Our customers build feeders and rotary tables with heavy moving parts, and buy motor and controls together.
We need an AC servo motor with its drive, 3 kW, sold as one set.

1. Volume: 12,000 sets a year.
2. Output: 19 N m continuous at 1500 rpm, 48 N m for short peaks, both ways. No holding brake.
3. Supply: three-phase 380 V, behind the cabinet's 16 A breaker.
4. Rotor inertia of at least 65 kg cm². With a load of 700 kg cm², the set stops from 1500 rpm at rated torque every 15 s, with nothing fitted outside it.
5. Shaft loads: 1600 N radial at the middle of the shaft end, 800 N axial; 20,000 h of bearing life at 1500 rpm.
6. Machine side: a flat face for a 180 mm square frame, through bore 114.3 H7, four M12 holes on a 200 mm circle. The hub has a 35 mm bore and a 10 mm keyway, is pulled on by an M12 screw, and needs a shaft end of 79 mm.
7. Motor: at most 280 mm behind the mounting face, and 150 mm from axis to top without cable plugs.
8. Drive: at most 120 wide, 270 high, and 300 mm deep with its control plug in. It hangs on M5 screws, and one fitter mounts and wires it from the front.
9. Set: at most 25 kg.
10. Motor body: IP65 with plugs fitted. Air up to 40 °C at motor and drive.
11. Existing cables: YD32 power and YD28 15-pin encoder connectors at the motor; six-pin IEEE 1394 and 44-pin high-density D-sub at the drive.
12. The drive always knows the shaft's angle within a turn. Settings can be read and changed without a computer.
13. We and our regular suppliers cast, forge, press, machine, grind, mould, extrude, sinter, bend sheet metal, wind coils, build circuit boards and paint.

**Design reasoning**

**What the shaft has to carry**

1500 rpm is 157 rad/s, so 19 N m makes 3 kW. The 1600 N pull acts 39.5 mm in front of the mounting face. With bearings centred 22.5 and 185 mm behind that face, the front one carries 1600 × 224.5 / 162.5 = 2,210 N and the rear one 610 N. The front bearing must also take the 800 N of thrust, because the rear one has to slide: between them an aluminium housing outgrows a steel shaft by about 0.14 mm over 80 K.

**Torque within 280 mm**

I choose a permanent magnet rotor. An induction rotor would add its own current losses inside a sealed body. The magnets are 4 mm thick, in ten poles, under a 0.25 mm glass band, in a stator bore of 104 mm. That leaves a gap of 0.75 mm. Over a 70 mm stack, 19 N m needs 16 kPa of shear at the rotor's surface, and 48 N m needs 42 kPa.

A distributed winding would run smoothly, but its end turns cross several slots. If they stood out 35 mm at each end, with the same room for leads behind them, the motor would grow to about 290 mm. One coil round each of twelve teeth stands out only about 15 mm, and a needle can wind it in place. Each coil has 78 turns of 1.0 mm wire, in two parallel paths a phase. I expect about 2.23 N m/A, so 8.5 A rated and 21.5 A peak. Rated current is 4.25 A in 0.785 mm², or 5.4 A/mm², and the 1.4 kg of copper then gives off about 105 W.

PET film lines the slots and stands 3 mm out of both ends. It limits the winding to about 130 °C, although the wire is class 180. I accept that for a film that creases cleanly.

**Inertia without more magnets**

Core, magnets and shaft give about 58 kg cm², short of the 65 asked. A longer core would need more magnets. Instead, a steel disc of 100 × 20 mm sits behind the core, inside the ring of the rear end turns, where length is already spent. It adds about 14 kg cm² and makes 72.

**A frame that centres and cools**

A cast housing would need draft along 173 mm. An extruded 6063 section is straight, and its four corner recesses let the M12 bolts run past. It is shrunk over the stack with 0.25 mm of interference. At 100 °C about 0.10 mm remains, and 0.06 at the bore's upper limit. Even with a wall of 4.5 mm all round, that holds several hundred N m against the peak of 48.

Flange and rear shield are A380 die castings, since both need ribs, bosses and pockets at this volume. Their turned spigots of 163.99 h6 centre the rotor in the housing's 164 H7 bore. At worst a spigot stands 0.04 mm off the axis, a twentieth of the gap.

**Shaft and bearings**

The front bearing is a 6308. Its outer ring is clamped between a shoulder in the flange and a steel retainer, so thrust is taken both ways. Under both loads and the rear wave washer's 120 N its equivalent load is about 2.9 kN; with a rating of about 41 kN that gives some 31,000 h at 1500 rpm. The 6206 behind it slides under a wave washer.

The C45 shaft is turned and ground. At the front circlip groove, 37.5 mm across, bending is 1600 × 50.5 / 5,177 = 16 MPa before the notch effect. The output key passes 48 N m with about 17 MPa on its flank in the hub.

**Knowing the angle, keeping water out**

An optical disc wants a clean space and a narrow gap. A magnet on the shaft's tail is read across the 2.5 mm to the board, and grease does not blind it. A drawn steel cup keeps stray fields off the sensor. The board sits on the rear shield and may reach about 90 °C, so its chips must be 125 °C grades.

O-rings of 2 mm in 1.6 mm grooves seal both spigots and the encoder cover. Flat gaskets seal the connectors, and a lip seal runs on the 40 mm journal.

**A drive narrower than its board**

The power board measures 196 × 160 mm. Laid parallel to the cabinet wall, it would break the 120 mm limit on width. So the power and control boards stand on edge, in a moulded PC-ABS case 67 mm wide, and the heat sink's fins stand beside them, to 107 mm in all. The sink is extruded, with its module seat milled flat.

The bus stands at 380 × √2 = 537 V. Four 400 V capacitors in series pairs bear it. The module is rated 25 A and 50 A peak; the motor's peak is 21.5 × √2 = 30 A.

The fins have about 0.16 m². Still air would remove some 40 W at 40 K, and I expect about 90 W from the inverter, so a 60 mm fan blows along them. The braking resistor is screwed to the sink in the same air. One stop yields ½ × 0.077 × 157² = 950 J, or 63 W on average at a stop every 15 s, against its 80 W.

**Wiring and front**

Three phase leads leave the rear end turns through a bush into a hollow connector base. Their loops let the receptacle be lifted for soldering. The encoder's leads also have a loop, so its cover comes off before the plug is pulled. On the drive, a terminal strip lies behind a hinged door, the ports face forward, and five digits with four keys replace a computer.

**Assembly and service**

The rotor goes into the flange with retainer and bearings already on it. The retainer's screws lie on a 124 mm circle, outside the rotor, so a driver reaches them. The wound housing is lowered over the rotor, then the rear shield, encoder, cup and cover follow. The screws that join flange and housing sit in the mounting face, so the front bearing can only be changed with the motor off the machine.

The drive's lower mounting slots are open, so it is set on screws already in the wall. Its fan unplugs from outside.

**Check against the brief**

- Volume: met in method; dies and moulds carry the shaped parts. Not costed.
- 19 and 48 N m: to be worked out and then tested, for winding heat in 40 °C air and for the magnets at peak current.
- Supply: met on voltage; the drive relies on the cabinet's 16 A breaker. It draws about 7 A, and 7 × 48 / 19 = 18 A in peaks too short to trip it.
- Inertia: met, 72 kg cm². Stops: 63 W on average against 80, but the resistor's derating on the warm sink has to be worked out; the single pulse is to be tested.
- Shaft loads and bearing life: met by calculation. Even a notch factor of 5 lifts the shaft's 16 MPa only to 80, against some 250 for C45 in rotating bending, and the front bearing reaches about 31,000 h against 20,000; grease life is to be tested.
- Machine interface: met on the 114.28 mm pilot, bolt circle, keyway and M12 thread. The shaft stands out 79 mm, but a shoulder leaves 73 mm of it at 34.99. If the buyer's hub needs all 79, the shaft must grow by 6 mm; that is still to be asked.
- Motor size: met, 249.5 mm of 280 behind the face and 133.6 mm of 150 above the axis.
- Drive size: met, 107.6 wide over the fan guard, 242.5 high with fan screws, about 263 deep with the plug and its bent cable. But that 10 mm cable is drawn at a radius of 11 mm, too tight for a shielded one. Above 48 mm it passes the 300 allowed, so the buyer must name its least radius; a larger one needs a hood with an angled outlet.
- Mounting from the front: met with a limit. The case or the heat sink's front plate stands over each screw, so the driver leans 3 to 5 degrees out past the drive's sides. That takes up to some 15 mm there, so a close neighbour goes in afterwards; whether the buyer's cabinet allows that is open. Wiring: met, as clamp screws, earth screws and ports face forward.
- Mass: met by estimate, 21.8 kg of 25.
- IP65 and 40 °C air: to be tested. Inverter and resistor at full load warm the fan's free flow of 28 m³/h by about 18 K, and the fins will pass less, so the sink's temperature needs a sum at the real flow.
- Cables, angle and settings: met by the connectors, encoder and keypad.

design.py (build123d, millimetres) builds the pieces and their assembly, and ends with product, the parts list, where each made piece names the folder of its shop programs. Its other words: bodies: what moves as one, the first standing still; joins: how the copies of a body hold; joints: a tree, each at 0 in the pose drawn; holds_by: the pair that keeps a setting, or hand, or load; stops: copies that meet at the end of a range; cables: drawn only; order: each copy with the way it comes from, and how far; show: about six seconds of the product at work; stands: false if it is held, hung or bolted down; mounted: what a wall, door or bench holds; bends: pressed aside as the other moves; yearly: how many are made in a year; spec: the ratings, loads, sizes and flows of such a product; drives: what moves each axis; tolerances: datums, sizes and fits that matter, by piece. Part 1 of 3:

FILE: design.py
"""AC servo set, 3 kW, 380 V: a permanent magnet motor of frame 180 and its book-shaped drive."""
import math
from functools import cache

from build123d import *


# ---- Motor. Z runs along the shaft from the mounting face to the rear, Y points up. ----
STOCK = 0.5  # left on castings where they are turned
DRAFT_OUT, DRAFT_IN = 1.6, 3  # die castings
EDGE_BREAK = 0.3  # on cut edges that a hand can reach
SHUT_OFF, ROOT_R = 3, 0.4  # mouldings: the lean of steel that shuts on steel, and the radius at the roots of thin ribs and tabs
CLEAR = {3: 3.4, 4: 4.5, 5: 5.5, 8: 9}
PITCH = {3: 0.5, 4: 0.7, 5: 0.8, 6: 1, 8: 1.25, 12: 1.75}
TAP_DRILL = {3: 2.5, 4: 3.3, 5: 4.2, 6: 5, 8: 6.8, 12: 10.2}
LUG_T, WASHER_T, LOCK_T, TAG_T = 0.8, 0.8, 0.9, 0.3  # ring terminal, plain and spring washer for M4; solder tag for M3
TOOTHED = {3: (3.2, 6, 0.4), 4: (4.3, 8, 0.5)}  # DIN 6797 A: bore, outside, thickness

FLANGE, FLANGE_T, FLANGE_CORNER_D = 180, 18, 230
PILOT_D, PILOT_H = 114.28, 4  # 114.3 h7, the pilot of the 180 servo frame
BOLT_CIRCLE, BOLT_D, BOLT_PAD_D = 200, 13.5, 26  # for M12 bolts, whose 38 kN press a solid pad with 108 MPa
FLANGE_WEB, FLANGE_RIM, POCKET_DEPTH = 4.5, 3.5, 13.5
COUNTERBORE_D, COUNTERBORE_DEPTH, COUNTERBORE_WALL = 14.5, 11, 2
SEAL_D, SEAL_W, SEAL_DEPTH, THROAT_D = 62, 7, 7.5, 53
FRONT_BEARING, FRONT_BEARING_Z, FRONT_HUB_D = (40, 90, 23), 11, 99  # 6308
ABUTMENT_D, ABUTMENT_RELIEF = 80, 1  # the shoulder behind the 6308's outer ring (Da 81 at most); the floor inside it clears seal and inner ring
REAR_BEARING, REAR_BEARING_Z, REAR_HUB_D = (30, 62, 16), 177, 71  # 6206
COLLAR_Z = FRONT_BEARING_Z + FRONT_BEARING[2]
FRONT_HUB_Z = COLLAR_Z - 0.2  # the bearing stands proud, so that the retainer always clamps it
RIBS, RIB_T, FRONT_RIB_Z = 8, 3, 21  # inside both shields
RETAINER_D, RETAINER_BORE, RETAINER_T, RETAINER_CIRCLE = 138, 80, 2.5, 124
RETAINER_THREAD, COVER_THREAD, SOCKET_THREAD, BASE_THREAD = (11, 14), (8.5, 11), (7.5, 9.5), (4.5, 5.5)  # tapped and drilled depths
SPIGOT_D, SPIGOT_BORE, SPIGOT_H = 163.99, 155, 8  # h6 in the housing's H7: it centres the rotor in the stator
CORD, GROOVE_W, GROOVE_DEPTH, GROOVE_AT = 2, 2.7, 1.6, 2.5  # O-rings, squeezed by a fifth
SPIGOT_LANDS = (GROOVE_AT - 1, GROOVE_AT + GROOVE_W + 1)  # a spigot bears on both sides of its groove

HOUSING, HOUSING_L, SIDE_W, BARREL_D = 176, 173, 111, 173
BORE, RAW_BORE = 164, 162  # bored, and as extruded
RIB_GAPS = ((24, 29.7, 5), (32.3, 37.7, 8), (40.3, 45.7, 4), (48.3, 52.3, 4))  # from, to, depth
FLUTES, FLUTE_FIRST, FLUTE_PITCH, FLUTE_R = 9, 68.4, 2.2, 0.7  # in the walls of the corner recesses
PORT = (46.5, 78)  # the eight M8 screws of each shield
PORT_THREAD = 20
HOUSING_END = FLANGE_T + HOUSING_L
LEAD_HOLE_D, LEAD_HOLE_Z, TOP_WALL = 14, 146, 9.5  # under the connector base
EARTH_AT, EARTH_TURN, EARTH_SEAT_D, EARTH_SEAT_DEPTH = (-8, 132.5), 35, 10, 0.3  # the earth lug's spot face, which stays bare

SHIELD_T, SHIELD_DRAFT = 11, 1.5
SHIELD_WEB, SHIELD_RIM, SHIELD_BORE, SHIELD_BORE_LEAD, WAVE_H = 5, 3, 32, 0.5, 2.8
SHIELD_END = HOUSING_END + SHIELD_T
WAVE_SEAT = REAR_BEARING_Z + REAR_BEARING[2] + WAVE_H - HOUSING_END
REAR_HUB_Z = REAR_BEARING_Z - 2 - HOUSING_END
COVER_PILOT_D, COVER_PILOT_H, COVER_RING_D, COVER_CIRCLE = 98, 2.5, 102, 120

SHEET, SHEETS, STACK_Z = 0.5, 140, 60
STACK = SHEET * SHEETS
SHRINK_FIT = 0.25  # the housing goes on at 170 C; at 100 C it is still 0.06 tight at least, and holds 800 N m
SLOTS, STATOR_D, STATOR_BORE = 12, BORE + SHRINK_FIT, 104
TOOTH_W, TOOTH_FROM, TOOTH_TO, TIP, SLOT_R = 15, 55, 72.3, (52.3, 12.2), 0.8
PEG_D, PEG_R = 3, 76.5  # holes that pilot the strip and take the insulators' pegs
LINER_T, LINER_R, LINER_LIP, LINER_OUT = 0.25, 0.6, 4.5, 3  # it stands out of both ends of the slot, for creepage
LINER_L, FOOT_H = STACK + 2 * LINER_OUT, LINER_OUT + 0.3
CROWN_W, CROWN_T, GUARD_T, GUARD_H, GUARD_W = 15.6, 2.2, 1.8, 13, (19, 34)  # tooth insulator
COIL_FROM, COIL_TO, NEEDLE_LANE = 55.4, 71.7, 3  # the winder's needle, 2.6 wide, runs between two coils
WEDGE_W, WEDGE_T, WEDGE_TO, WEDGE_OUT = 8.4, 1.2, 74.3, 8
POLES, CORE_D, MAGNET_T, MAGNET_ARC, MAGNET_ROWS, BAND_T = 10, 94, 4, 30, 2, 0.25
CORE_HOLE_D, CORE_HOLE_CIRCLE = 6, 70
DISC_D, DISC_T, DISC_HUB_D, DISC_HUB_H = 100, 20, 80, 2

SHAFT_D, SHAFT_OUT, SHAFT_THREAD, SHAFT_DRILLED = 34.99, 79, 25, 32  # 35 h6, with M12 in its end
SHOULDER_Z = -PILOT_H - 2  # a hub stops here, clear of the pilot
COLLAR_D, SEAT_D, NECK_D, TAIL_D = 52, 45.06, 38, 20
CORE_BORE, JOURNAL_FIT, KEY_FIT = 45, 0.01, 0.03  # core and disc are pressed on; journals k5; keyways P9
SEAT_END, TAIL_Z, SHAFT_END = STACK_Z + STACK + DISC_T + 2, 197, 203
FRONT_CLIP, REAR_CLIP = (37.5, 1.75, 6, 4.4), (28.6, 1.5, 5, 3.5)  # DIN 471: groove, thickness, lug, back
KEY, KEY_DEPTH, KEY_Z, KEYWAY_R = (10, 8, 63), 5, -43, 0.5  # DIN 6885
CORE_KEY, CORE_KEY_DEPTH, CORE_KEY_Z, HUB_KEYWAY, KEYWAY_PLAY = (14, 9, 80), 5.5, 106, 26.3, 0.04  # DIN 6885
HOLDER_D, HOLDER_H, HOLDER_PIN_D, HOLDER_PIN_L, SENSE_MAGNET = 12, 6.5, 8, 8, (8, 3)

BOARD_T = 1.6
CARRIER_D, CARRIER_H, CARRIER_WALL, CARRIER_CIRCLE, CARRIER_BOSS_D = 52, 10, 2, 41, 7.4
ENCODER_PLUG_Y = 14
CUP_D, CUP_H, CUP_T, CUP_R, CUP_FLANGE_D, CUP_CIRCLE, CUP_HOLE_D = 66, 26, 0.8, 3.2, 91, 83, 16
COVER_D, COVER_L, COVER_WALL, COVER_R, COVER_FOOT_D, COVER_FOOT_T = 104, 47.5, 2.9, 5, 110, 3
PAD, PAD_Y, PAD_Z, PAD_BORE = 36, 65, 28, 28.5
BASE_Z, BASE_FOOT, BASE_FOOT_T, BASE_H, BASE_BORE, BASE_SCREWS = 137.5, (46, 58), 3, 20, 33, (35, 48)
GASKET_T, GASKET_SET, BASE_GASKET_BORE = 1, 0.8, BASE_BORE + 2
POWER_SOCKET = dict(flange=41, holes=32, shell=34, high=24, barrel=28)
SIGNAL_SOCKET = dict(flange=36, holes=29, shell=28, high=21, barrel=22)
SOCKET_FLANGE_T, SOCKET_BARREL_L, SOCKET_FLOOR, SOCKET_TAIL = 3, 5, 6, 3
POWER_PINS = [(x, y, 3.2) for x in (-5.4, 5.4) for y in (-4.8, 4.8)] + [(0, y, 1.5) for y in (-9.5, 9.5)]
SIGNAL_PINS = [(4 * (k - (n - 1) / 2), 3.6 * (row - 2), 1.2) for row, n in enumerate((2, 4, 3, 4, 2)) for k in range(n)]

# ---- Drive. It lies on its back: X across, Y from its top end to its bottom end, Z to its front. ----
DRIVE_AT, DRIVE_TURN = (111, 0.5, 0), -5.3
WIDTH, LENGTH, DEPTH, WALL, CORNER_R, DRAFT = 67, 212, 205, 2.5, 1.5, 0.7
SINK_W, SINK_H, SINK_T, SINK_L = 107, 175, 6, LENGTH - 2 * WALL
SINK_FACE = WIDTH - SINK_T  # the module's side of the base plate
FINS, FIN_PITCH, FIN_ROOT, FIN_TIP = 11, 11.5, 3, 2  # behind the last of them lies the braking resistor's bay
FIN_RAKE = 3.2  # the fins get shorter toward the back, so that a driver reaches the outer mounting screws at this lean
MOUNT_D, MOUNTS_X, MOUNT_Y = 5.5, (5.5, 101.5), 8  # for M5
MOUNT_SLOT_Y = LENGTH - MOUNT_Y  # the lower two are open, and the drive is set on screws that are already in the wall
EARTH_SCREWS, EARTH_LUG_TURN = [(86.5, 203), (98, 203)], 238
NOTCH = (12, 14, 100)  # in the case, over the mounting holes
CASE_GATE_Y, CASE_GATE, GATE_RELIEF = 86, (18, 1.25), 0.8  # on the case's front edge; the panel's rim is relieved inside, over its vestige
VENTS, VENT_PITCH, VENT_W, VENT_X = 21, 6, 2.5, (19, 56)
CASE_SCREWS = [(SINK_FACE + SINK_T / 2, SINK_H / 2 + k * 6 * FIN_PITCH) for k in (-1, 1)]
HOOK_W, HOOK_PITCH, HOOK_T, HOOK_Z, BARB = 9, 30, 1.6, 161, 0.8
PANEL_WALL, SEAT_Z, WELL_Z = 2, 199, 186
SEAT_R, FLAP_EDGE_R = 0.7, 0.5  # in the flaps' seats, and on the edges that lie in them
DOOR_X, DOOR_Y, WINDOW_X, WINDOW_Y = 33, (81, 207), (3.3, WIDTH - 3.3), 47
WELL_X, WELL_Y = 39, (86, 184)
FLAP_T, FLAP_R, FLAP_PLAY, PIN_D, PIN_L = 1.6, (DEPTH - SEAT_Z) / 2, 0.25, 3.2, 1.05
TAB_W, TAB_T, TAB_SLIT, TAB_BEAD, TAB_PRELOAD, TAB_RAMP, DOOR_TAB = 5, 1.3, 1.2, 0.65, 0.15, 35, 23  # the spring catches of both flaps
NUB_R, NUB_H, NUB_L, LID_RESTS = 1.5, 0.35, 20, 120  # on the display cover's knuckle: it clicks over the deck, and holds the cover open
HINGE_Z, FRONT_INSET = DEPTH - FLAP_R, 0.4
DOOR_SIZE = (WIDTH - FRONT_INSET - DOOR_X - FLAP_PLAY - FLAP_R, DOOR_Y[1] - DOOR_Y[0] - 2 * FLAP_PLAY)
DOOR_HINGE = (DOOR_X + FLAP_PLAY + FLAP_R, sum(DOOR_Y) / 2, HINGE_Z)
LID_INSET, WING_FROM, WING_GAP, NAIL_NOTCH = 1.2, 4.6, 1.1, (30, 42)
LID_SIZE = (WINDOW_Y - FLAP_PLAY - LID_INSET - FLAP_R, WINDOW_X[1] - WINDOW_X[0] - 2 * FLAP_PLAY)
LID_HINGE = (WIDTH / 2, LID_INSET + FLAP_R, HINGE_Z)


def fin_gap(k):
    """Height of the k-th gap above the middle fin; tapped holes run out there."""
    return SINK_H / 2 + (k + 0.5) * FIN_PITCH


STANDOFF_L, POST_L = 12, 40
POWER_X = SINK_FACE - STANDOFF_L  # underside of the power board
CONTROL_X = POWER_X - BOARD_T - POST_L  # top of the control board, which faces the power board
POWER_BOARD, CONTROL_BOARD = ((8, 18), (204, 178)), ((54, 108), (207.5, 202))  # corners in Y, Z
POSTS = [(y, fin_gap(k)) for y in (62, 198) for k in (2, 6)]
POWER_SCREWS = [(14, fin_gap(-6)), (198, fin_gap(-6)), (14, fin_gap(6)), (115.5, fin_gap(6))]
MODULE_AT, MODULE, MODULE_HOLES, MODULE_CLAMP_T, ACCESS_D = (132, fin_gap(1)), (48, 56.7, 62.8), 53, 1.5, 8.5  # EasyPIM 2B
CAP_D, CAP_H, CAPS = 35, 40, [(46 + 40 * k, 42) for k in range(4)]
POLES_AT, POLE_PITCH, STRIP_POLES, STRIP_PIN_Z, STRIP_X, WIRE_Z = 92.5, 7.62, 12, 173, (41, 57), 193
STRIP_Y = POLES_AT + POLE_PITCH * (STRIP_POLES - 1) / 2
RELAY_AT, RELAY = (84, 133), (29, 12.7, 15.7)
TRANSFORMER_AT, TRANSFORMER = (34, 92), (24, 22, 19)
RESISTOR_AT, RESISTOR, RESISTOR_HOLES, RESISTOR_FOOT_T = (LENGTH / 2, 23), (30, 130, 8), 120, 2  # on the fins' side of the base plate, in the fan's air
RESISTOR_BUSH, RESISTOR_TAB, RESISTOR_TAB_Z = (186, 16.5), (9, 4.5, 21), 163
LINER_SHEET_T = 0.5
POWER_RIBBON, CONTROL_RIBBON, DISPLAY_PLUG = (30, 140), (80, 135), (67, 178)
POWER_UPPER_RIBBON, CONTROL_UPPER_RIBBON = (197.5, 139), (170, 135)  # to the upper gate drivers and the current sensors
FAN_SOCKET_AT, FAN_SOCKET, FAN_WINDOW = (208.2, 132), (6.1, 7.4, 11.5), (12, 13)  # JST XH, with its mouth behind a window in the case's end
PORT_X, DSUB_Z = CONTROL_X + 6.3, 200
DSUB_15 = dict(y=165, flange=30.8, screws=25, shell=16.3, rows=(5, 5, 5))  # IEC 60807-3, shell E
DSUB_44 = dict(y=106.5, flange=53, screws=47.04, shell=38.4, rows=(15, 15, 14))  # IEC 60807-3, shell B
FIREWIRE_Y, FIREWIRE, USB_Y, USB, PORT_BEVEL = 202, (13.4, 7, 16), 64.2, (4, 7.7, 9), (2.4, 0.9)  # IEEE 1394 and mini USB, with their mouths flush in the front
HOOD_T, HOOD_SHOULDER, HOOD_H, HOOD_TOP, STUB_D = 15, 16, 45, 24, 10
DISPLAY_Z, DISPLAY_BOARD = SEAT_Z - 10, ((4.5, 5.5), (WIDTH - 4.5, 47))
DIGITS, DIGIT, DIGIT_PITCH, DIGIT_Y, KEYS, KEY_PITCH, KEY_Y = 5, (10, 13, 7), 10.7, 14, 4, 10.5, 36.5
DISPLAY_SCREWS = [(x, y) for x in (8.5, WIDTH - 8.5) for y in (27, 43)]
KEYPAD_PLUG = (WIDTH / 2, 43.2)
FAN, FAN_T, FAN_HOLES, FAN_BORE, FAN_HUB, FAN_BLADES, FAN_X = 60, 15, 50, 57, 29, 7, 75
GUARD_WALL, ARM_X, ARM_W, ARM_H, ARM_SCREWS = 1.8, 2, 10, 3.5, SINK_H - SINK_T
PLENUM, DUCT_X, DUCT_L = 10, (-11, 30), 124  # under the fan, it spreads the air over the fins and the resistor

MOTOR = Location(Plane((0, 0, FLANGE / 2), (-1, 0, 0), (0, 1, 0)))
DRIVE = Location(DRIVE_AT, (0, 0, DRIVE_TURN))
UP, DOWN = (Align.CENTER, Align.CENTER, Align.MIN), (Align.CENTER, Align.CENTER, Align.MAX)


# ---- Sketches and features that many pieces share ----
def tan(degrees):
    return math.tan(math.radians(degrees))


def polar(radius, degrees):
    return radius * math.cos(math.radians(degrees)), radius * math.sin(math.radians(degrees))


def circle_of(diameter, count, start=0):
    return [polar(diameter / 2, start + 360 * k / count) for k in range(count)]


def corners(across, along=None):
    return [(sx * across / 2, sy * (along or across) / 2) for sx in (-1, 1) for sy in (-1, 1)]


def row_of(count, pitch, middle=0):
    return [middle + pitch * (k - (count - 1) / 2) for k in range(count)]


PORTS = [(sx * x, sy * y) for x, y in (PORT, PORT[::-1]) for sx in (-1, 1) for sy in (-1, 1)]
BOLTS = circle_of(BOLT_CIRCLE, 4, 45)
RETAINER_SCREWS = circle_of(RETAINER_CIRCLE, 4, 45)
COVER_SCREWS = circle_of(COVER_CIRCLE, 4, 45)
CUP_SCREW_START = 22.5
CUP_SCREWS = circle_of(CUP_CIRCLE, 4, CUP_SCREW_START)
CARRIER_SCREWS = circle_of(CARRIER_CIRCLE, 3, 30)
CORE_HOLES = circle_of(CORE_HOLE_CIRCLE, POLES // 2, 90)


def half_section(points):
    """A closed outline of (radius, z), to be revolved about Z."""
    with BuildSketch(Plane.XZ) as section:
        Polygon(*points, align=None)
    return section.sketch


def rectangle(x, y, z, radius=0):
    """A rectangle from x[0] to x[1] and y[0] to y[1], at the height z."""
    with BuildSketch(Plane.XY.offset(z)) as plan:
        with Locations((sum(x) / 2, sum(y) / 2)):
            if radius:
                RectangleRounded(x[1] - x[0], y[1] - y[0], radius)
            else:
                Rectangle(x[1] - x[0], y[1] - y[0])
    return plan.sketch


@cache
def tapped_hole(size, thread, drilled=None):
    """A tapped hole below z = 0. A blind one goes on at the tap drill's size, and ends in its point."""
    core = TAP_DRILL[size] / 2
    floor = [(core, -thread), (core, -drilled), (0, -drilled - core * tan(31))] if drilled else [(0, -thread)]
    with BuildPart() as hole:
        revolve(half_section([(0, 0), (size / 2, 0), (size / 2, -thread), *floor]), Axis.Z)
    return hole.part


def cored_lead(size):
    """The tapered lead that a die's pin leaves below z = 0 for a tap drill."""
    radius, depth = TAP_DRILL[size] / 2 - 0.05, 2.7 * TAP_DRILL[size]
    with BuildPart() as lead:
        Cone(radius - depth * tan(DRAFT_IN), radius, depth, align=DOWN)
    return lead.part


def facing(point, direction):
    """A place whose z axis points along the direction."""
    return Location(Plane(point, z_dir=direction))


def spigot_outline(way):
    """The turned spigot of a shield with its O-ring groove, from the seat outward along way."""
    r = SPIGOT_D / 2
    steps = [(r, 0), (r, GROOVE_AT), (r - GROOVE_DEPTH, GROOVE_AT), (r - GROOVE_DEPTH, GROOVE_AT + GROOVE_W),
             (r, GROOVE_AT + GROOVE_W), (r, SPIGOT_H - 1), (r - 0.6, SPIGOT_H)]
    return [(x, way * z) for x, z in steps]


def pocket(sketch, depth, draft, radius):
    """What a die leaves hollow: it narrows with the draft toward a floor with rounded corners."""
    with BuildPart() as hollow:
        extrude(sketch, depth, taper=draft)
        fillet(hollow.edges().group_by(Axis.Z)[-1 if depth > 0 else 0], radius)
    return hollow.part


def square_edges(part, low=-math.inf, high=math.inf, hollow=True):
    """The edges between two heights at which faces meet without a blend: the inside corners, or else the ridges."""
    normals = {}
    for face in part.faces():
        for edge in face.edges().filter_by_position(Axis.Z, low, high):
            normals.setdefault(edge, []).append(face.normal_at(edge @ 0.5))
    return ShapeList(edge for edge, sides in normals.items() if sides[0].get_angle(sides[-1]) > 45 and part.is_inside(edge @ 0.5 + 0.05 * (sides[0] - sides[-1])) == hollow)


def level_face(part, z):
    """The largest level face at the height z."""
    return part.faces().filter_by(Axis.Z).filter_by_position(Axis.Z, z - 0.01, z + 0.01).sort_by(SortBy.AREA)[-1]


def rib_bays(hub_d, boss_circle, boss_d, plane):
    """The bays between the ribs of a shield. Every second rib carries a screw boss."""
    with BuildSketch(plane) as bays:
        Circle(SPIGOT_BORE / 2 - 0.6)
        Circle(hub_d / 2, mode=Mode.SUBTRACT)
        with PolarLocations(SPIGOT_BORE / 4, RIBS):
            Rectangle(SPIGOT_BORE / 2, RIB_T, mode=Mode.SUBTRACT)
        with Locations(*circle_of(boss_circle, 4, 45)):
            Circle(boss_d / 2, mode=Mode.SUBTRACT)
        fillet(bays.vertices(), 2)
    return bays.sketch


def port_ribs():
    """They tie the boss of each M8 screw to the ring behind the spigot."""
    with BuildSketch() as ribs:
        for x, y in PORTS:
            with Locations(Vector(x, y).normalized() * (SPIGOT_BORE / 2 + 4)):
                Rectangle(8, RIB_T, rotation=math.degrees(math.atan2(y, x)))
    return ribs.sketch


# ---- Motor: the frame ----
def flange_outline(plane=Plane.XY):
    with BuildSketch(plane) as plate:
        Rectangle(FLANGE, FLANGE)
        Circle(FLANGE_CORNER_D / 2, mode=Mode.INTERSECT)
        fillet(plate.vertices(), 4)
    return plate.sketch


@cache
def flange_casting():
    front, seat, ring_top = -PILOT_H - STOCK, FLANGE_T + STOCK, FLANGE_T + SPIGOT_H
    hub_top, hub_r = FRONT_HUB_Z + STOCK, FRONT_HUB_D / 2
    seal_r, bearing_r, throat_r = SEAL_D / 2 - STOCK, FRONT_BEARING[1] / 2 - 0.3, THROAT_D / 2 - STOCK
    hub_foot = hub_r + (hub_top - FRONT_RIB_Z) * tan(DRAFT_IN)
    floor, shoulder = FRONT_BEARING_Z - ABUTMENT_RELIEF, FRONT_BEARING_Z + STOCK
    with BuildPart() as casting:
        extrude(flange_outline(Plane.XY.offset(seat)), -seat - STOCK, taper=1.2)
        # pilot, spigot and bearing hub
        revolve(half_section([(0, front), (PILOT_D / 2 + 0.4, front), (PILOT_D / 2 + 0.7, 0), (0, 0)]), Axis.Z)
        revolve(half_section([(0, seat), (BORE / 2 + 0.7, seat), (BORE / 2 + 0.3, ring_top), (SPIGOT_BORE / 2, ring_top),
                              (SPIGOT_BORE / 2 - 0.4, FRONT_RIB_Z), (hub_foot, FRONT_RIB_Z), (hub_r, hub_top), (0, hub_top)]), Axis.Z)
        with Locations(*[(x, y, FRONT_RIB_Z) for x, y in RETAINER_SCREWS]):
            Cone(5.5, 5, hub_top - FRONT_RIB_Z, align=UP)
        add(pocket(rib_bays(2 * hub_foot + 0.4, RETAINER_CIRCLE, 11.4, Plane.XY.offset(FRONT_RIB_Z)), FLANGE_WEB - FRONT_RIB_Z, 2.4, 1), mode=Mode.SUBTRACT)
        # cored bores, and the ring-shaped hollow inside the pilot
        revolve(half_section([(0, front), (seal_r + 0.2, front), (seal_r - 0.4, SEAL_DEPTH - STOCK), (throat_r, SEAL_DEPTH - STOCK),
                              (throat_r, floor), (ABUTMENT_D / 2 - 0.3, floor), (ABUTMENT_D / 2, shoulder),
                              (bearing_r - 0.85, shoulder), (bearing_r, hub_top), (0, hub_top)]), Axis.Z, mode=Mode.SUBTRACT)
        revolve(half_section([(35.5, front), (52.5, front), (52, 0), (48, 0), (47, 5), (46, 6), (37.3, 6), (36.3, 5)]), Axis.Z, mode=Mode.SUBTRACT)
        # pockets in the mounting face keep the walls even
        with BuildSketch(Plane.XY.offset(-STOCK)) as pockets:
            Rectangle(FLANGE - 2 * FLANGE_RIM, FLANGE - 2 * FLANGE_RIM)
            Circle(FLANGE_CORNER_D / 2 - FLANGE_RIM, mode=Mode.INTERSECT)
            Circle(SPIGOT_BORE / 2 + 2, mode=Mode.SUBTRACT)
            with Locations(*BOLTS):
                Circle(BOLT_PAD_D / 2, mode=Mode.SUBTRACT)
            with Locations(*PORTS):
                Circle(COUNTERBORE_D / 2 + COUNTERBORE_WALL, mode=Mode.SUBTRACT)
            add(port_ribs(), mode=Mode.SUBTRACT)
            fillet(pockets.vertices(), 1)
        extrude(amount=POCKET_DEPTH + STOCK, taper=2.5, mode=Mode.SUBTRACT)
        with Locations(*[(x, y, -STOCK) for x, y in RETAINER_SCREWS]):
            Cone(3.3, 2.4, 17.5, align=UP, mode=Mode.SUBTRACT)
        with Locations(*[(x, y, hub_top) for x, y in RETAINER_SCREWS]):
            add(cored_lead(5), mode=Mode.SUBTRACT)
        with Locations(*[(x, y, -STOCK) for x, y in PORTS]):
            Cone(COUNTERBORE_D / 2, COUNTERBORE_D / 2 - 0.55, COUNTERBORE_DEPTH + STOCK, align=UP, mode=Mode.SUBTRACT)
        with Locations(*[(x, y, COUNTERBORE_DEPTH) for x, y in PORTS]):
            Cone(CLEAR[8] / 2 + 0.3, CLEAR[8] / 2 - 0.25, seat - COUNTERBORE_DEPTH, align=UP, mode=Mode.SUBTRACT)
        # the front's edges are cast with chamfers deeper than the stock, so that facing leaves them broken
        chamfer(square_edges(casting.part, high=-STOCK / 2, hollow=False), STOCK + EDGE_BREAK)
        with Locations(*[(x, y, -STOCK) for x, y in BOLTS]):
            mouth = BOLT_D / 2 + STOCK + EDGE_BREAK
            Cone(BOLT_D / 2 - 0.25, BOLT_D / 2 - 1.05, seat + STOCK, align=UP, mode=Mode.SUBTRACT)
            Cone(mouth, 0, mouth, align=UP, mode=Mode.SUBTRACT)
    return casting.part


FLANGE_FACE = [(0, -PILOT_H), (PILOT_D / 2 - 0.5, -PILOT_H), (PILOT_D / 2, 0.5 - PILOT_H), (PILOT_D / 2, 0), (FLANGE_CORNER_D / 2 + 1, 0)]
FLANGE_SEAL_BORE = [(SEAL_D / 2 + 0.4, -PILOT_H), (SEAL_D / 2, 1.2 - PILOT_H), (SEAL_D / 2, SEAL_DEPTH), (THROAT_D / 2, SEAL_DEPTH), (THROAT_D / 2, FRONT_BEARING_Z)]
FLANGE_BEARING_BORE = [(FRONT_BEARING[1] / 2 + 0.6, FRONT_HUB_Z), (FRONT_BEARING[1] / 2, FRONT_HUB_Z - 1), (FRONT_BEARING[1] / 2, FRONT_BEARING_Z), (THROAT_D / 2, FRONT_BEARING_Z)]


def make_flange():
    far, spigot = FLANGE_CORNER_D / 2 + 1, [(r, FLANGE_T + z) for r, z in spigot_outline(1)]
    with BuildPart() as flange:
        add(flange_casting())
        revolve(half_section([*FLANGE_FACE, (far, -10), (0, -10)]), Axis.Z, mode=Mode.SUBTRACT)
        revolve(half_section([(far, FLANGE_T), *spigot, (spigot[-1][0], FRONT_HUB_Z), (0, FRONT_HUB_Z), (0, 40), (far, 40)]), Axis.Z, mode=Mode.SUBTRACT)
        revolve(half_section([(0, -PILOT_H), *FLANGE_SEAL_BORE, *FLANGE_BEARING_BORE[-2::-1], (0, FRONT_HUB_Z)]), Axis.Z, mode=Mode.SUBTRACT)
        chamfer(level_face(flange, FLANGE_T).outer_wire().edges(), EDGE_BREAK)
        with Locations(*[(x, y, FLANGE_T) for x, y in BOLTS]):
            CounterSinkHole(BOLT_D / 2, BOLT_D / 2 + EDGE_BREAK, FLANGE_T, 90)
        with Locations(*[(x, y, FRONT_HUB_Z) for x, y in RETAINER_SCREWS]):
            add(tapped_hole(5, *RETAINER_THREAD), mode=Mode.SUBTRACT)
    return flange.part


def make_retainer():
    with BuildPart() as retainer:
        with BuildSketch():
            Circle(RETAINER_D / 2)
            Circle(RETAINER_BORE / 2, mode=Mode.SUBTRACT)
            with Locations(*RETAINER_SCREWS):
                Circle(CLEAR[5] / 2, mode=Mode.SUBTRACT)
        extrude(amount=RETAINER_T)
    return retainer.part


def cross_outline(plane=Plane.XY):
    """Outline of housing and rear shield: four flat sides, and a recess at each corner for the mounting bolts."""
    with BuildSketch(plane) as cross:
        Rectangle(HOUSING, SIDE_W)
        Rectangle(SIDE_W, HOUSING)
        Circle(BARREL_D / 2)
        fillet(cross.vertices(), 1)
    return cross.sketch


@cache
def housing_section():
    with BuildSketch() as section:
        add(cross_outline())
        with PolarLocations(0, 4):
            for start, end, depth in RIB_GAPS:
                with Locations(*[(HOUSING / 2, side * (start + end) / 2) for side in (-1, 1)]):
                    SlotOverall(2 * depth, end - start, mode=Mode.SUBTRACT)
        tips = [v for v in section.vertices() if abs(max(abs(v.X), abs(v.Y)) - HOUSING / 2) < 0.01 and min(abs(v.X), abs(v.Y)) < RIB_GAPS[-1][1] + 0.1]
        fillet(tips, 0.9)
        with PolarLocations(0, 4):
            with Locations(*[(FLUTE_FIRST + k * FLUTE_PITCH, side * (SIDE_W / 2 + 0.25)) for k in range(FLUTES) for side in (-1, 1)]):
                Circle(FLUTE_R, mode=Mode.SUBTRACT)
        Circle(RAW_BORE / 2, mode=Mode.SUBTRACT)
        with Locations(*PORTS):
            Circle(TAP_DRILL[8] / 2, mode=Mode.SUBTRACT)
    return section.sketch


HOUSING_SEAT = STACK_Z + STACK - FLANGE_T  # the stator stops on a shoulder here
HOUSING_BORES = [[(BORE / 2 + 0.7, 0), (BORE / 2, 1.5), (BORE / 2, deep), (RAW_BORE / 2 - 1, deep)] for deep in (HOUSING_SEAT, SPIGOT_H + 2)]
BASE_TAPS = [(x, BASE_Z + z) for x, z in corners(*BASE_SCREWS)]
EARTH_TAP = (EARTH_AT[0], HOUSING / 2, EARTH_AT[1] - FLANGE_T)


def make_housing():
    top = HOUSING / 2
    with BuildPart() as housing:
        extrude(housing_section(), HOUSING_L)
        revolve(half_section([(0, 0), *HOUSING_BORES[0], (0, HOUSING_SEAT)]), Axis.Z, mode=Mode.SUBTRACT)
        revolve(half_section([(r, HOUSING_L - z) for r, z in [(0, 0), *HOUSING_BORES[1], (0, SPIGOT_H + 2)]]), Axis.Z, mode=Mode.SUBTRACT)
        with Locations(*[facing((x, y, z), (0, 0, way)) for x, y in PORTS for z, way in ((0, -1), (HOUSING_L, 1))]):
            add(tapped_hole(8, PORT_THREAD), mode=Mode.SUBTRACT)
        with Locations(facing((0, top, LEAD_HOLE_Z - FLANGE_T), (0, 1, 0))):
            Cylinder(LEAD_HOLE_D / 2, TOP_WALL, align=DOWN, mode=Mode.SUBTRACT)
        with Locations(*[facing((x, top, z - FLANGE_T), (0, 1, 0)) for x, z in BASE_TAPS]):
            add(tapped_hole(3, *BASE_THREAD), mode=Mode.SUBTRACT)  # blind, for they lie outside the seal
        with Locations(facing(EARTH_TAP, (0, 1, 0))):
            add(tapped_hole(4, TOP_WALL), mode=Mode.SUBTRACT)
            Cylinder(EARTH_SEAT_D / 2, EARTH_SEAT_DEPTH, align=DOWN, mode=Mode.SUBTRACT)
    return housing.part


@cache
def shield_casting():
    back, floor, rib_top = SHIELD_T + STOCK, SHIELD_T - SHIELD_WEB, -4
    hub_r, hub_top, bearing_r = REAR_HUB_D / 2, REAR_HUB_Z, REAR_BEARING[1] / 2 - 0.3
    hub_foot = hub_r + (rib_top - hub_top) * tan(DRAFT_IN)
    with BuildPart() as casting:
        extrude(cross_outline(Plane.XY.offset(-STOCK)), back + STOCK, taper=SHIELD_DRAFT)
        revolve(half_section([(0, -STOCK), (BORE / 2 + 0.7, -STOCK), (BORE / 2 + 0.3, -SPIGOT_H), (SPIGOT_BORE / 2, -SPIGOT_H),
                              (SPIGOT_BORE / 2 - 0.4, rib_top), (hub_foot, rib_top), (hub_r, hub_top), (0, hub_top)]), Axis.Z)
        add(pocket(rib_bays(2 * hub_foot + 0.4, COVER_CIRCLE, 9, Plane.XY.offset(rib_top)), floor - rib_top, DRAFT_IN, 1), mode=Mode.SUBTRACT)
        # pilot of the encoder cover, round the floor that carries the encoder
        revolve(half_section([(0, back), (COVER_PILOT_D / 2 + STOCK, back), (COVER_PILOT_D / 2 + 0.3, SHIELD_T + COVER_PILOT_H), (0, SHIELD_T + COVER_PILOT_H)]), Axis.Z)
        revolve(half_section([(0, SHIELD_T), (COVER_PILOT_D / 2 - 2.8, SHIELD_T), (COVER_PILOT_D / 2 - 2.5, SHIELD_T + COVER_PILOT_H), (0, SHIELD_T + COVER_PILOT_H)]), Axis.Z, mode=Mode.SUBTRACT)
        revolve(half_section([(0, hub_top), (bearing_r, hub_top), (bearing_r - 0.8, WAVE_SEAT - STOCK), (bearing_r - 5.2, WAVE_SEAT - STOCK), (bearing_r - 5.5, floor + 0.5),
                              (SHIELD_BORE / 2 - 0.3, floor + 0.5), (SHIELD_BORE / 2 - 0.7, SHIELD_T), (0, SHIELD_T)]), Axis.Z, mode=Mode.SUBTRACT)
        # pockets in the back keep the rim's walls even
        with BuildSketch(Plane.XY.offset(back), mode=Mode.PRIVATE) as pockets:
            Rectangle(HOUSING - 2 * SHIELD_RIM, SIDE_W - 2 * SHIELD_RIM)
            Rectangle(SIDE_W - 2 * SHIELD_RIM, HOUSING - 2 * SHIELD_RIM)
            Circle(BARREL_D / 2 - SHIELD_RIM)
            Circle(SPIGOT_BORE / 2 + 2, mode=Mode.SUBTRACT)
            with Locations(*PORTS):
                Circle(CLEAR[8] / 2 + SHIELD_RIM, mode=Mode.SUBTRACT)
            for x, y in PORTS:
                with Locations((x, y)):
                    Rectangle(10, 10, align=[Align.MIN if v > 0 else Align.MAX for v in (x, y)], mode=Mode.SUBTRACT)
            add(port_ribs(), mode=Mode.SUBTRACT)
            fillet(pockets.vertices(), 1.1)
        add(pocket(pockets.sketch, -7.5, DRAFT_IN, 0.6), mode=Mode.SUBTRACT)
        mouths = level_face(casting, back).inner_wires().filter_by(lambda wire: len(wire.edges()) > 1)
        chamfer(mouths.edges(), STOCK + EDGE_BREAK)  # facing leaves these edges broken
        with Locations(*[(x, y, back) for x, y in COVER_SCREWS]):
            add(cored_lead(4), mode=Mode.SUBTRACT)
        with Locations(*[(x, y, -STOCK) for x, y in PORTS]):
            Cone(CLEAR[8] / 2 - 0.25, CLEAR[8] / 2 + 0.35, back + STOCK, align=UP, mode=Mode.SUBTRACT)
    return casting.part


SHIELD_BORES = [(REAR_BEARING[1] / 2 + 0.6, REAR_HUB_Z), (REAR_BEARING[1] / 2 + 0.01, REAR_HUB_Z + 1), (REAR_BEARING[1] / 2 + 0.01, WAVE_SEAT),
                (SHIELD_BORE / 2, WAVE_SEAT), (SHIELD_BORE / 2, SHIELD_T + 1)]
SHIELD_BACK = [(COVER_PILOT_D / 2 - 0.5, SHIELD_T + COVER_PILOT_H), (COVER_PILOT_D / 2, SHIELD_T + COVER_PILOT_H - 0.5), (COVER_PILOT_D / 2, SHIELD_T), (HOUSING * 0.6, SHIELD_T)]
COVER_GROOVE_R = (COVER_RING_D + CORD) / 2


def make_rear_shield():
    far, spigot = HOUSING * 0.6, spigot_outline(-1)
    with BuildPart() as shield:
        add(shield_casting())
        revolve(half_section([(far, 0), *spigot, (far, -SPIGOT_H)]), Axis.Z, mode=Mode.SUBTRACT)
        revolve(half_section([(0, REAR_HUB_Z), *SHIELD_BORES, (0, SHIELD_T + 1)]), Axis.Z, mode=Mode.SUBTRACT)
        revolve(half_section([*SHIELD_BACK, (far, SHIELD_T + COVER_PILOT_H)]), Axis.Z, mode=Mode.SUBTRACT)
        with BuildSketch(Plane.XY.offset(SHIELD_T)):
            Circle(COVER_GROOVE_R + GROOVE_W / 2)
            Circle(COVER_GROOVE_R - GROOVE_W / 2, mode=Mode.SUBTRACT)
        extrude(amount=-GROOVE_DEPTH, mode=Mode.SUBTRACT)
        for z in (0, SHIELD_T):
            chamfer(level_face(shield, z).outer_wire().edges(), EDGE_BREAK)
        with Locations((0, 0, SHIELD_T)):
            Cone(SHIELD_BORE / 2, SHIELD_BORE / 2 + SHIELD_BORE_LEAD, SHIELD_BORE_LEAD, align=DOWN, mode=Mode.SUBTRACT)
        with Locations(*[(x, y, SHIELD_T) for x, y in COVER_SCREWS]):
            add(tapped_hole(4, *COVER_THREAD), mode=Mode.SUBTRACT)
        with Locations(*[(x, y, SHIELD_T) for x, y in CUP_SCREWS + CARRIER_SCREWS]):
            add(tapped_hole(3, SHIELD_WEB + 1), mode=Mode.SUBTRACT)
    return shield.part


# ---- Motor: the stator ----
def slot_wall():
    """Corners of a slot that lies along X, from the tip of one tooth round to the tip of the next."""
    half = 180 / SLOTS
    side = [Vector(x, y).rotate(Axis.Z, -half) for x, y in (TIP, (TOOTH_FROM, TOOTH_W / 2), (TOOTH_TO, TOOTH_W / 2))]
    return [(p.X, p.Y) for p in side] + [(TOOTH_TO / math.cos(math.radians(half)), 0)] + [(p.X, -p.Y) for p in side[::-1]]


@cache
def slot_outline():
    wall = slot_wall()
    with BuildSketch() as slot:
        Polygon((STATOR_BORE / 2 - 2, wall[0][1]), *wall, (STATOR_BORE / 2 - 2, wall[-1][1]), align=None)
        fillet(slot.vertices().filter_by_position(Axis.X, TOOTH_FROM - 0.5, TOOTH_TO + 5), SLOT_R)
    return slot.sketch


def make_stator_lamination():
    with BuildPart() as lamination:
        with BuildSketch():
            Circle(STATOR_D / 2)
            Circle(STATOR_BORE / 2, mode=Mode.SUBTRACT)
            with PolarLocations(0, SLOTS, 180 / SLOTS):
                add(slot_outline(), mode=Mode.SUBTRACT)
            with PolarLocations(PEG_R, SLOTS):
                Circle(PEG_D / 2, mode=Mode.SUBTRACT)
        extrude(amount=SHEET)
    return lamination.part


def liner_path():
    """Corners of the liner's outer face: the slot's wall, with shorter lips under the tooth tips."""
    wall = [Vector(p) for p in slot_wall()]
    lips = [root + (tip - root).normalized() * LINER_LIP for tip, root in ((wall[0], wall[1]), (wall[-1], wall[-2]))]
    return [lips[0], *wall[1:-1], lips[1]]


def make_slot_liner():
    with BuildPart() as liner:
        with BuildSketch():
            with BuildLine():
                FilletPolyline(*liner_path(), radius=LINER_R + LINER_T)
                offset(amount=LINER_T, side=Side.LEFT)
            make_face()
        extrude(amount=LINER_L, dir=(0, 0, 1))
    return liner.part


def make_tooth_insulator():
    """Stands on the end of a tooth, along X, with its hollow foot between the ends of two liners. The coil is wound over its crown, between the two guards."""
    inner, outer = TOOTH_FROM - GUARD_T, TOOTH_TO + GUARD_T
    with BuildPart() as insulator:
        extrude(rectangle((inner + 0.5, outer - 0.5), row_of(2, CROWN_W), FOOT_H), CROWN_T)
        fillet(insulator.edges().filter_by(Axis.X).group_by(Axis.Z)[-1], CROWN_T - 0.4)
        for span, width in zip(((inner, TOOTH_FROM), (TOOTH_TO, outer)), GUARD_W):
            extrude(rectangle(span, row_of(2, width), FOOT_H, 0.5), GUARD_H, taper=0.8)
        extrude(rectangle((inner, outer), row_of(2, TOOTH_W - 0.1), FOOT_H), -FOOT_H, taper=1)
        extrude(rectangle((TOOTH_FROM, TOOTH_TO), row_of(2, TOOTH_W - 2 * GUARD_T), 0, 1), FOOT_H, taper=2, mode=Mode.SUBTRACT)
        extrude(rectangle((outer - 0.5, PEG_R + 2.5), (-2, 2), FOOT_H), -FOOT_H, taper=1)
        with Locations((PEG_R, 0)):
            Cone(PEG_D / 2 - 0.2, PEG_D / 2 - 0.08, 2.5, align=DOWN)
    return insulator.part


COIL_WINDOW = STACK + 2 * (FOOT_H + CROWN_T)


def coil_build(x):
    """How thick the winding lies at this place along the tooth."""
    return x * tan(180 / SLOTS) - NEEDLE_LANE / 2 / math.cos(math.pi / SLOTS) - CROWN_W / 2


def make_coil():
    """78 turns of one wire, which fill 74 % of the room, round one tooth along X; wider toward the yoke, as the slot is. From tooth 0 on, the coils are wound + - - + + - - + + - - +."""
    with BuildPart() as coil:
        for x in (COIL_FROM, COIL_TO):
            build = coil_build(x)
            with BuildSketch(Plane.YZ.offset(x)):
                RectangleRounded(CROWN_W + 2 * build, COIL_WINDOW + 2 * build, build + CROWN_T - 0.4)
        loft(ruled=True)
        with BuildSketch(Plane.YZ.offset(COIL_FROM)):
            RectangleRounded(CROWN_W, COIL_WINDOW, CROWN_T - 0.4)
        extrude(amount=COIL_TO - COIL_FROM, mode=Mode.SUBTRACT)
    return coil.part


WEDGE_L = STACK + 2 * WEDGE_OUT


def wedge_section():
    """A T in a slot that lies along X. Its head shuts the slot behind the liner's lips, and its blade parts the two coils."""
    tip, root = (Vector(p) for p in slot_wall()[:2])
    slant = (root - tip).normalized()

    def lip(y):
        return tip.X - ((y + tip.Y) * slant.X + LINER_T) / slant.Y

    ear, blade = WEDGE_W / 2, WEDGE_T / 2
    side = [(lip(ear), ear), (lip(ear) + WEDGE_T, ear), (lip(blade) + WEDGE_T, blade), (WEDGE_TO, blade)]
    with BuildSketch() as section:
        Polygon((lip(0), 0), *[(x, -y) for x, y in side], *side[::-1], align=None)
    return section.sketch


def make_slot_wedge():
    with BuildPart() as wedge:
        extrude(wedge_section(), WEDGE_L)
    return wedge.part


# ---- Motor: the rotor ----
def shaft_outline(stock=0):
    """(radius, z) from the output end to the tail, without the circlip grooves. The ground seats carry the stock."""
    out, seat, lead = SHAFT_D / 2 + stock, SEAT_D / 2 + stock, FRONT_BEARING[0] / 2 - 0.5
    front, rear = ((bearing[0] + JOURNAL_FIT) / 2 + stock for bearing in (FRONT_BEARING, REAR_BEARING))
    return [(SHAFT_D / 2 - 1, -SHAFT_OUT), (out, 1 + stock - SHAFT_OUT), (out, SHOULDER_Z), (lead - EDGE_BREAK, SHOULDER_Z), (lead, SHOULDER_Z + EDGE_BREAK),
            (front, SHOULDER_Z + 2 + 4 * stock), (front, COLLAR_Z),
            (COLLAR_D / 2 - 0.5, COLLAR_Z), (COLLAR_D / 2, COLLAR_Z + 0.5), (COLLAR_D / 2, STACK_Z - 0.5), (COLLAR_D / 2 - 0.5, STACK_Z),
            (seat, STACK_Z), (seat, SEAT_END - 2 - 3 * stock), (SEAT_D / 2 - 0.7, SEAT_END), (NECK_D / 2, SEAT_END), (NECK_D / 2, REAR_BEARING_Z - 0.5),
            (NECK_D / 2 - 0.5, REAR_BEARING_Z), (rear, REAR_BEARING_Z), (rear, TAIL_Z - 0.5 - stock), (REAR_BEARING[0] / 2 - 0.5, TAIL_Z),
            (TAIL_D / 2, TAIL_Z), (TAIL_D / 2, SHAFT_END - 0.5), (TAIL_D / 2 - 0.5, SHAFT_END)]


CLIP_GROOVES = [(FRONT_CLIP[0], FRONT_BEARING_Z - FRONT_CLIP[1] - 0.1, FRONT_BEARING_Z),
                (REAR_CLIP[0], REAR_BEARING_Z + REAR_BEARING[2], REAR_BEARING_Z + REAR_BEARING[2] + REAR_CLIP[1] + 0.1)]  # diameter, from, to
KEYWAYS = [(KEY, SHAFT_D, KEY_DEPTH, KEY_Z), (CORE_KEY, SEAT_D, CORE_KEY_DEPTH, CORE_KEY_Z)]
HOLDER_REAMED, HOLDER_DRILLED, CENTRE_D = HOLDER_PIN_L + 1.5, HOLDER_PIN_L + 3, 14


def make_shaft():
    tail = HOLDER_PIN_D / 2
    with BuildPart() as shaft:
        revolve(half_section([(0, -SHAFT_OUT), *shaft_outline(), (0, SHAFT_END)]), Axis.Z)
        for diameter, start, end in CLIP_GROOVES:
            revolve(half_section([(diameter / 2, start), (COLLAR_D, start), (COLLAR_D, end), (diameter / 2, end)]), Axis.Z, mode=Mode.SUBTRACT)
        with Locations(facing((0, 0, -SHAFT_OUT), (0, 0, -1))):
            add(tapped_hole(12, SHAFT_THREAD, SHAFT_DRILLED), mode=Mode.SUBTRACT)
            Cone(0, CENTRE_D / 2, CENTRE_D / 2 / tan(30), align=DOWN, mode=Mode.SUBTRACT)
        revolve(half_section([(0, SHAFT_END), (tail + 0.5, SHAFT_END), (tail, SHAFT_END - 0.5 / tan(30)), (tail, SHAFT_END - HOLDER_REAMED), (tail - 0.1, SHAFT_END - HOLDER_REAMED),
                              (tail - 0.1, SHAFT_END - HOLDER_DRILLED), (0, SHAFT_END - HOLDER_DRILLED - (tail - 0.1) * tan(20))]), Axis.Z, mode=Mode.SUBTRACT)
        for (width, _, length), diameter, depth, middle in KEYWAYS:
            with BuildPart(mode=Mode.SUBTRACT) as keyway:
                with BuildSketch(Plane.XZ.offset(diameter / 2 - depth)):
                    with Locations((0, middle)):
                        SlotOverall(length, width - KEY_FIT, rotation=90)
                extrude(amount=depth)
                fillet(keyway.edges().group_by(Axis.Y)[-1], KEYWAY_R)
        chamfer([edge for face in shaft.faces().filter_by(GeomType.CYLINDER) for edge in face.inner_wires().edges()], EDGE_BREAK)  # round both keyways
    return shaft.part


@cache
def keyed_bore():
    with BuildSketch() as bore:
        Circle(CORE_BORE / 2)
        Rectangle(CORE_KEY[0] + KEYWAY_PLAY, HUB_KEYWAY, align=(Align.CENTER, Align.MAX))
    return bore.sketch


@cache
def core_outline():
    """Low ribs stand between the poles and space the magnets."""
    with BuildSketch() as outline:
        Circle(CORE_D / 2)
        with PolarLocations(CORE_D / 2, POLES, 180 / POLES):
            RectangleRounded(2.4, 4.6, 0.4)
    return outline.sketch


def make_rotor_lamination():
    with BuildPart() as lamination:
        with BuildSketch():
            add(core_outline())
            add(keyed_bore(), mode=Mode.SUBTRACT)
            with Locations(*CORE_HOLES):
                Circle(CORE_HOLE_D / 2, mode=Mode.SUBTRACT)
        extrude(amount=SHEET)
    return lamination.part


DISC_OUTLINE = [(CORE_BORE / 2 + 0.8, 0), (DISC_HUB_D / 2, 0), (DISC_HUB_D / 2 + DISC_HUB_H, DISC_HUB_H), (DISC_D / 2 - 1, DISC_HUB_H), (DISC_D / 2, DISC_HUB_H + 1),
                (DISC_D / 2, DISC_T - 1), (DISC_D / 2 - 1, DISC_T), (CORE_BORE / 2, DISC_T), (CORE_BORE / 2, 1.4)]


def make_inertia_disc():
    with BuildPart() as disc:
        revolve(half_section(DISC_OUTLINE), Axis.Z)
        extrude(keyed_bore(), DISC_T, mode=Mode.SUBTRACT)
    return disc.part


def make_magnet():
    with BuildPart() as magnet:
        with BuildSketch(Plane.XZ.rotated((0, 0, -MAGNET_ARC / 2))):
            with Locations((CORE_D / 2, 0)):
                Rectangle(MAGNET_T, STACK / MAGNET_ROWS, align=Align.MIN)
        revolve(axis=Axis.Z, revolution_arc=MAGNET_ARC)
    return magnet.part


def make_magnet_band():
    with BuildPart() as band:
        with BuildSketch():
            Circle(CORE_D / 2 + MAGNET_T + BAND_T)
            Circle(CORE_D / 2 + MAGNET_T, mode=Mode.SUBTRACT)
        extrude(amount=STACK)
    return band.part

HOLDER_OUTLINE = [(HOLDER_PIN_D / 2 - 0.3, -HOLDER_PIN_L), (HOLDER_PIN_D / 2 + 0.02, 1 - HOLDER_PIN_L), (HOLDER_PIN_D / 2 + 0.02, 0),
                  (HOLDER_D / 2, 0), (HOLDER_D / 2, HOLDER_H - 0.4), (HOLDER_D / 2 - 0.4, HOLDER_H)]
HOLDER_POCKET_D = SENSE_MAGNET[0] + 0.1


def make_magnet_holder():
    with BuildPart() as holder:
        revolve(half_section([(0, -HOLDER_PIN_L), *HOLDER_OUTLINE, (0, HOLDER_H)]), Axis.Z)
        with Locations((0, 0, HOLDER_H)):
            Cylinder(HOLDER_POCKET_D / 2, SENSE_MAGNET[1], align=DOWN, mode=Mode.SUBTRACT)
    return holder.part


def make_sense_magnet():
    with BuildPart() as magnet:
        Cylinder(SENSE_MAGNET[0] / 2, SENSE_MAGNET[1], align=UP)
    return magnet.part


# ---- Motor: encoder, covers and connectors ----
def make_encoder_carrier():
    r, pilot = CARRIER_D / 2, SHIELD_BORE / 2 - 0.06
    with BuildPart() as carrier:
        revolve(half_section([(pilot - CARRIER_WALL, -2.5), (pilot - 0.4, -2.5), (pilot, -2), (pilot, 0), (r, 0), (r - 0.15, CARRIER_H), (pilot - CARRIER_WALL + 0.3, CARRIER_H)]), Axis.Z)
        fillet(square_edges(carrier.part), CARRIER_WALL / 4)
        with BuildSketch(Plane.XY.offset(CARRIER_H), mode=Mode.PRIVATE) as hollow:
            Circle(r - CARRIER_WALL + 0.15)
            with Locations(*CARRIER_SCREWS):
                Circle(CARRIER_BOSS_D / 2, mode=Mode.SUBTRACT)
            fillet(hollow.vertices(), CARRIER_WALL / 2 + 0.3)
        add(pocket(hollow.sketch, CARRIER_WALL - CARRIER_H, 1, CARRIER_WALL / 2), mode=Mode.SUBTRACT)
        with Locations(*CARRIER_SCREWS):
            Cone(CLEAR[3] / 2 - 0.05, CLEAR[3] / 2 + 0.1, CARRIER_H, align=UP, mode=Mode.SUBTRACT)
    return carrier.part


def make_encoder_board():
    """Its top, with the sensor, faces the magnet."""
    with BuildPart() as board:
        with BuildSketch():
            Circle(CARRIER_D / 2)
            with Locations(*CARRIER_SCREWS):
                Circle(1.6, mode=Mode.SUBTRACT)
        extrude(amount=BOARD_T)
    return board.part


def cup_solid(inside, reach):
    """The drawn shape, filled from its outer face or its inner one down to z = -10, out to the radius reach."""
    t = CUP_T * inside
    with BuildPart() as solid:
        with BuildSketch(Plane.XZ) as section:
            Polygon((0, -10), (reach, -10), (reach, CUP_T - t), (CUP_D / 2 - t, CUP_T - t), (CUP_D / 2 - t, CUP_H - t), (0, CUP_H - t), align=None)
            low, high = section.vertices().group_by(Axis.X)[1].sort_by(Axis.Y)
            fillet(low, CUP_R + t)
            fillet(section.vertices().sort_by_distance(high)[0], CUP_R + CUP_T - t)
        revolve(axis=Axis.Z)
    return solid.part


def make_magnetic_shield():
    with BuildPart() as cup:
        add(cup_solid(False, CUP_FLANGE_D / 2))
        add(cup_solid(True, CUP_FLANGE_D), mode=Mode.SUBTRACT)
        with Locations(*CUP_SCREWS):
            Cylinder(CLEAR[3] / 2, CUP_H, mode=Mode.SUBTRACT)
        with Locations((0, ENCODER_PLUG_Y, CUP_H)):
            Cylinder(CUP_HOLE_D / 2, CUP_H, mode=Mode.SUBTRACT)
    return cup.part


def make_cup_bush():
    """Open at one side, so that it springs into the cup's hole; the encoder's plug passes its bore. The sheet's outer face lies on z = 0."""
    r, bore, rim, grip, long = CUP_HOLE_D / 2 - 0.05, 6.5, 9.25, CUP_T + 0.2, 3.2
    with BuildPart() as bush:
        revolve(half_section([(bore, -long), (r - 0.3, -long), (r + 0.45, -grip), (r, -grip), (r, 0), (rim, 0), (rim, 1), (bore, 1)]), Axis.Z, 338)
    return bush.part


def make_lead_bush(wall):
    """It guards leads from a hole's edges. Its four fingers snap behind the wall."""
    r, bore, rim, grip = LEAD_HOLE_D / 2 - 0.05, 5.5, 8.25, wall + 0.4
    long = grip + 1.6
    with BuildPart() as bush:
        revolve(half_section([(bore, -long), (r - 0.3, -long), (r + 0.45, -grip), (r, -grip), (r, 0), (rim, 0), (rim, 1), (bore, 1)]), Axis.Z)
        with Locations((0, 0, -1)), PolarLocations(0, 2, 0, 180):
            Box(2 * rim, 1.6, long, align=DOWN, mode=Mode.SUBTRACT)
    return bush.part


@cache
def cover_room():
    r = COVER_PILOT_D / 2 + 0.15
    with BuildPart() as room:
        Cone(r, r - (COVER_L - COVER_WALL) * tan(1.5), COVER_L - COVER_WALL, align=UP)
        fillet(room.edges().sort_by(Axis.Z)[-1], COVER_R - 2.5)
    return room.part


@cache
def cover_casting():
    pad_plane = Plane((0, PAD_Y, PAD_Z), (1, 0, 0), (0, -1, 0))
    with BuildPart() as cover:
        Cone(COVER_D / 2 + 0.3, COVER_D / 2 - 0.9, COVER_L, align=UP)
        fillet(cover.edges().sort_by(Axis.Z)[-1], COVER_R)
        with BuildSketch() as foot:
            Circle(COVER_FOOT_D / 2)
            with PolarLocations(COVER_CIRCLE / 2 - 3, 4, 45):
                SlotCenterToCenter(6, 10)
            fillet([v for v in foot.vertices() if abs(Vector(v).length - COVER_FOOT_D / 2) < 0.01 and abs(v.Y) > 1], 3)
        extrude(amount=COVER_FOOT_T, taper=DRAFT_IN)
        fillet(cover.edges().filter_by_position(Axis.Z, COVER_FOOT_T - 0.1, COVER_FOOT_T + 0.1).sort_by(SortBy.LENGTH)[-1], 1)
        with BuildSketch(pad_plane):
            RectangleRounded(PAD, PAD, 3.5)
        extrude(amount=PAD_Y - 42, taper=-DRAFT_OUT)
        add(cover_room(), mode=Mode.SUBTRACT)
        with BuildSketch(pad_plane):
            RectangleRounded(PAD_BORE, PAD_BORE, PAD_BORE / 4)
        extrude(amount=PAD_Y - 42, taper=2, mode=Mode.SUBTRACT)
        with Locations(*COVER_SCREWS):
            Cone(CLEAR[4] / 2, CLEAR[4] / 2 + 0.3, COVER_FOOT_T, align=UP, mode=Mode.SUBTRACT)
    return cover.part


PAD_TAPS = [(x, PAD_Y, PAD_Z + z) for x, z in corners(SIGNAL_SOCKET["holes"])]


def make_encoder_cover():
    with BuildPart() as cover:
        add(cover_casting())
        with Locations(*[facing(p, (0, 1, 0)) for p in PAD_TAPS]):
            add(tapped_hole(3, *SOCKET_THREAD), mode=Mode.SUBTRACT)
    return cover.part


def base_foot():
    with BuildSketch() as foot:
        RectangleRounded(*BASE_FOOT, 5)
    return foot.sketch


@cache
def base_casting():
    with BuildPart() as base:
        extrude(base_foot(), BASE_FOOT_T, taper=DRAFT_IN)
        with BuildSketch(Plane.XY.offset(BASE_H)):
            RectangleRounded(POWER_SOCKET["flange"], POWER_SOCKET["flange"], 4.5)
        extrude(amount=BASE_FOOT_T - BASE_H, taper=-1.3)
        fillet(base.edges().filter_by_position(Axis.Z, BASE_FOOT_T - 0.1, BASE_FOOT_T + 0.1).filter_by(lambda edge: abs(edge.center().X) < 22 and abs(edge.center().Y) < 22), 0.5)
        with BuildSketch(Plane.XY.offset(BASE_H)):
            RectangleRounded(BASE_BORE, BASE_BORE, 10)
        extrude(amount=-BASE_H, taper=-2.3, mode=Mode.SUBTRACT)
        with Locations(*corners(*BASE_SCREWS)):
            Cone(CLEAR[3] / 2 - 0.1, CLEAR[3] / 2 + 0.2, BASE_FOOT_T, align=UP, mode=Mode.SUBTRACT)
    return base.part


def make_connector_base():
    with BuildPart() as base:
        add(base_casting())
        with Locations(*[(x, y, BASE_H) for x, y in corners(POWER_SOCKET["holes"])]):
            add(tapped_hole(3, *SOCKET_THREAD), mode=Mode.SUBTRACT)
    return base.part


def make_base_gasket():
    with BuildPart() as gasket:
        with BuildSketch():
            add(base_foot())
            Circle(BASE_GASKET_BORE / 2, mode=Mode.SUBTRACT)
            with Locations(*corners(*BASE_SCREWS)):
                Circle(CLEAR[3] / 2, mode=Mode.SUBTRACT)
        extrude(amount=GASKET_T)
    return gasket.part


def socket_flange(size, bore):
    with BuildSketch() as flange:
        RectangleRounded(size["flange"], size["flange"], (size["flange"] - size["holes"]) / 2)
        Circle(bore / 2, mode=Mode.SUBTRACT)
        with Locations(*corners(size["holes"])):
            Circle(1.6, mode=Mode.SUBTRACT)
    return flange.sketch


def make_socket_gasket(size):
    with BuildPart() as gasket:
        extrude(socket_flange(size, size["barrel"] + 0.5), GASKET_T)
    return gasket.part


def make_socket_shell(size):
    """Square-flange receptacle with a coupling thread at its mouth and a key inside."""
    r, high, seat = size["shell"] / 2, size["high"], size["barrel"] / 2 - 1.5
    thread = [p for k in range(6) for p in ((r, high - 10 + 1.5 * k), (r - 0.5, high - 9.25 + 1.5 * k))]
    with BuildPart() as shell:
        extrude(socket_flange(size, size["barrel"]), SOCKET_FLANGE_T)
        revolve(half_section([(seat, -SOCKET_BARREL_L), (size["barrel"] / 2, -SOCKET_BARREL_L), (size["barrel"] / 2, SOCKET_FLANGE_T), (r, SOCKET_FLANGE_T), *thread, (r, high - 1),
                              (r - 0.6, high), (r - 1.7, high), (r - 1.7, SOCKET_FLOOR), (seat, SOCKET_FLOOR)]), Axis.Z)
        extrude(rectangle((-r + 1, -r + 3), (-1, 1), SOCKET_FLOOR), high - SOCKET_FLOOR - 2)
    return shell.part


def make_socket_insert(size, pins):
    seat = size["barrel"] / 2 - 1.5
    with BuildPart() as insert:
        revolve(half_section([(0, -SOCKET_BARREL_L), (seat, -SOCKET_BARREL_L), (seat, SOCKET_FLOOR), (size["shell"] / 2 - 3.1, SOCKET_FLOOR),
                              (size["shell"] / 2 - 3.1, SOCKET_FLOOR + 2), (0, SOCKET_FLOOR + 2)]), Axis.Z)
        for x, y, diameter in pins:
            with Locations((x, y)):
                Cylinder(diameter / 2, size["high"], mode=Mode.SUBTRACT)
    return insert.part


def make_socket_pins(size, pins):
    tail = SOCKET_BARREL_L + SOCKET_TAIL
    with BuildPart() as contacts:
        for x, y, diameter in pins:
            with Locations((x, y, -tail)):
                Cylinder(diameter / 2, tail + size["high"] - 3.5, align=UP)
        fillet(contacts.edges().group_by(Axis.Z)[-1], 0.5)
    return contacts.part


# ---- Drive: heat sink and plastics ----
MODULE_SEAT_W = 60  # milled flat along the whole base plate, for the module's bare ceramic
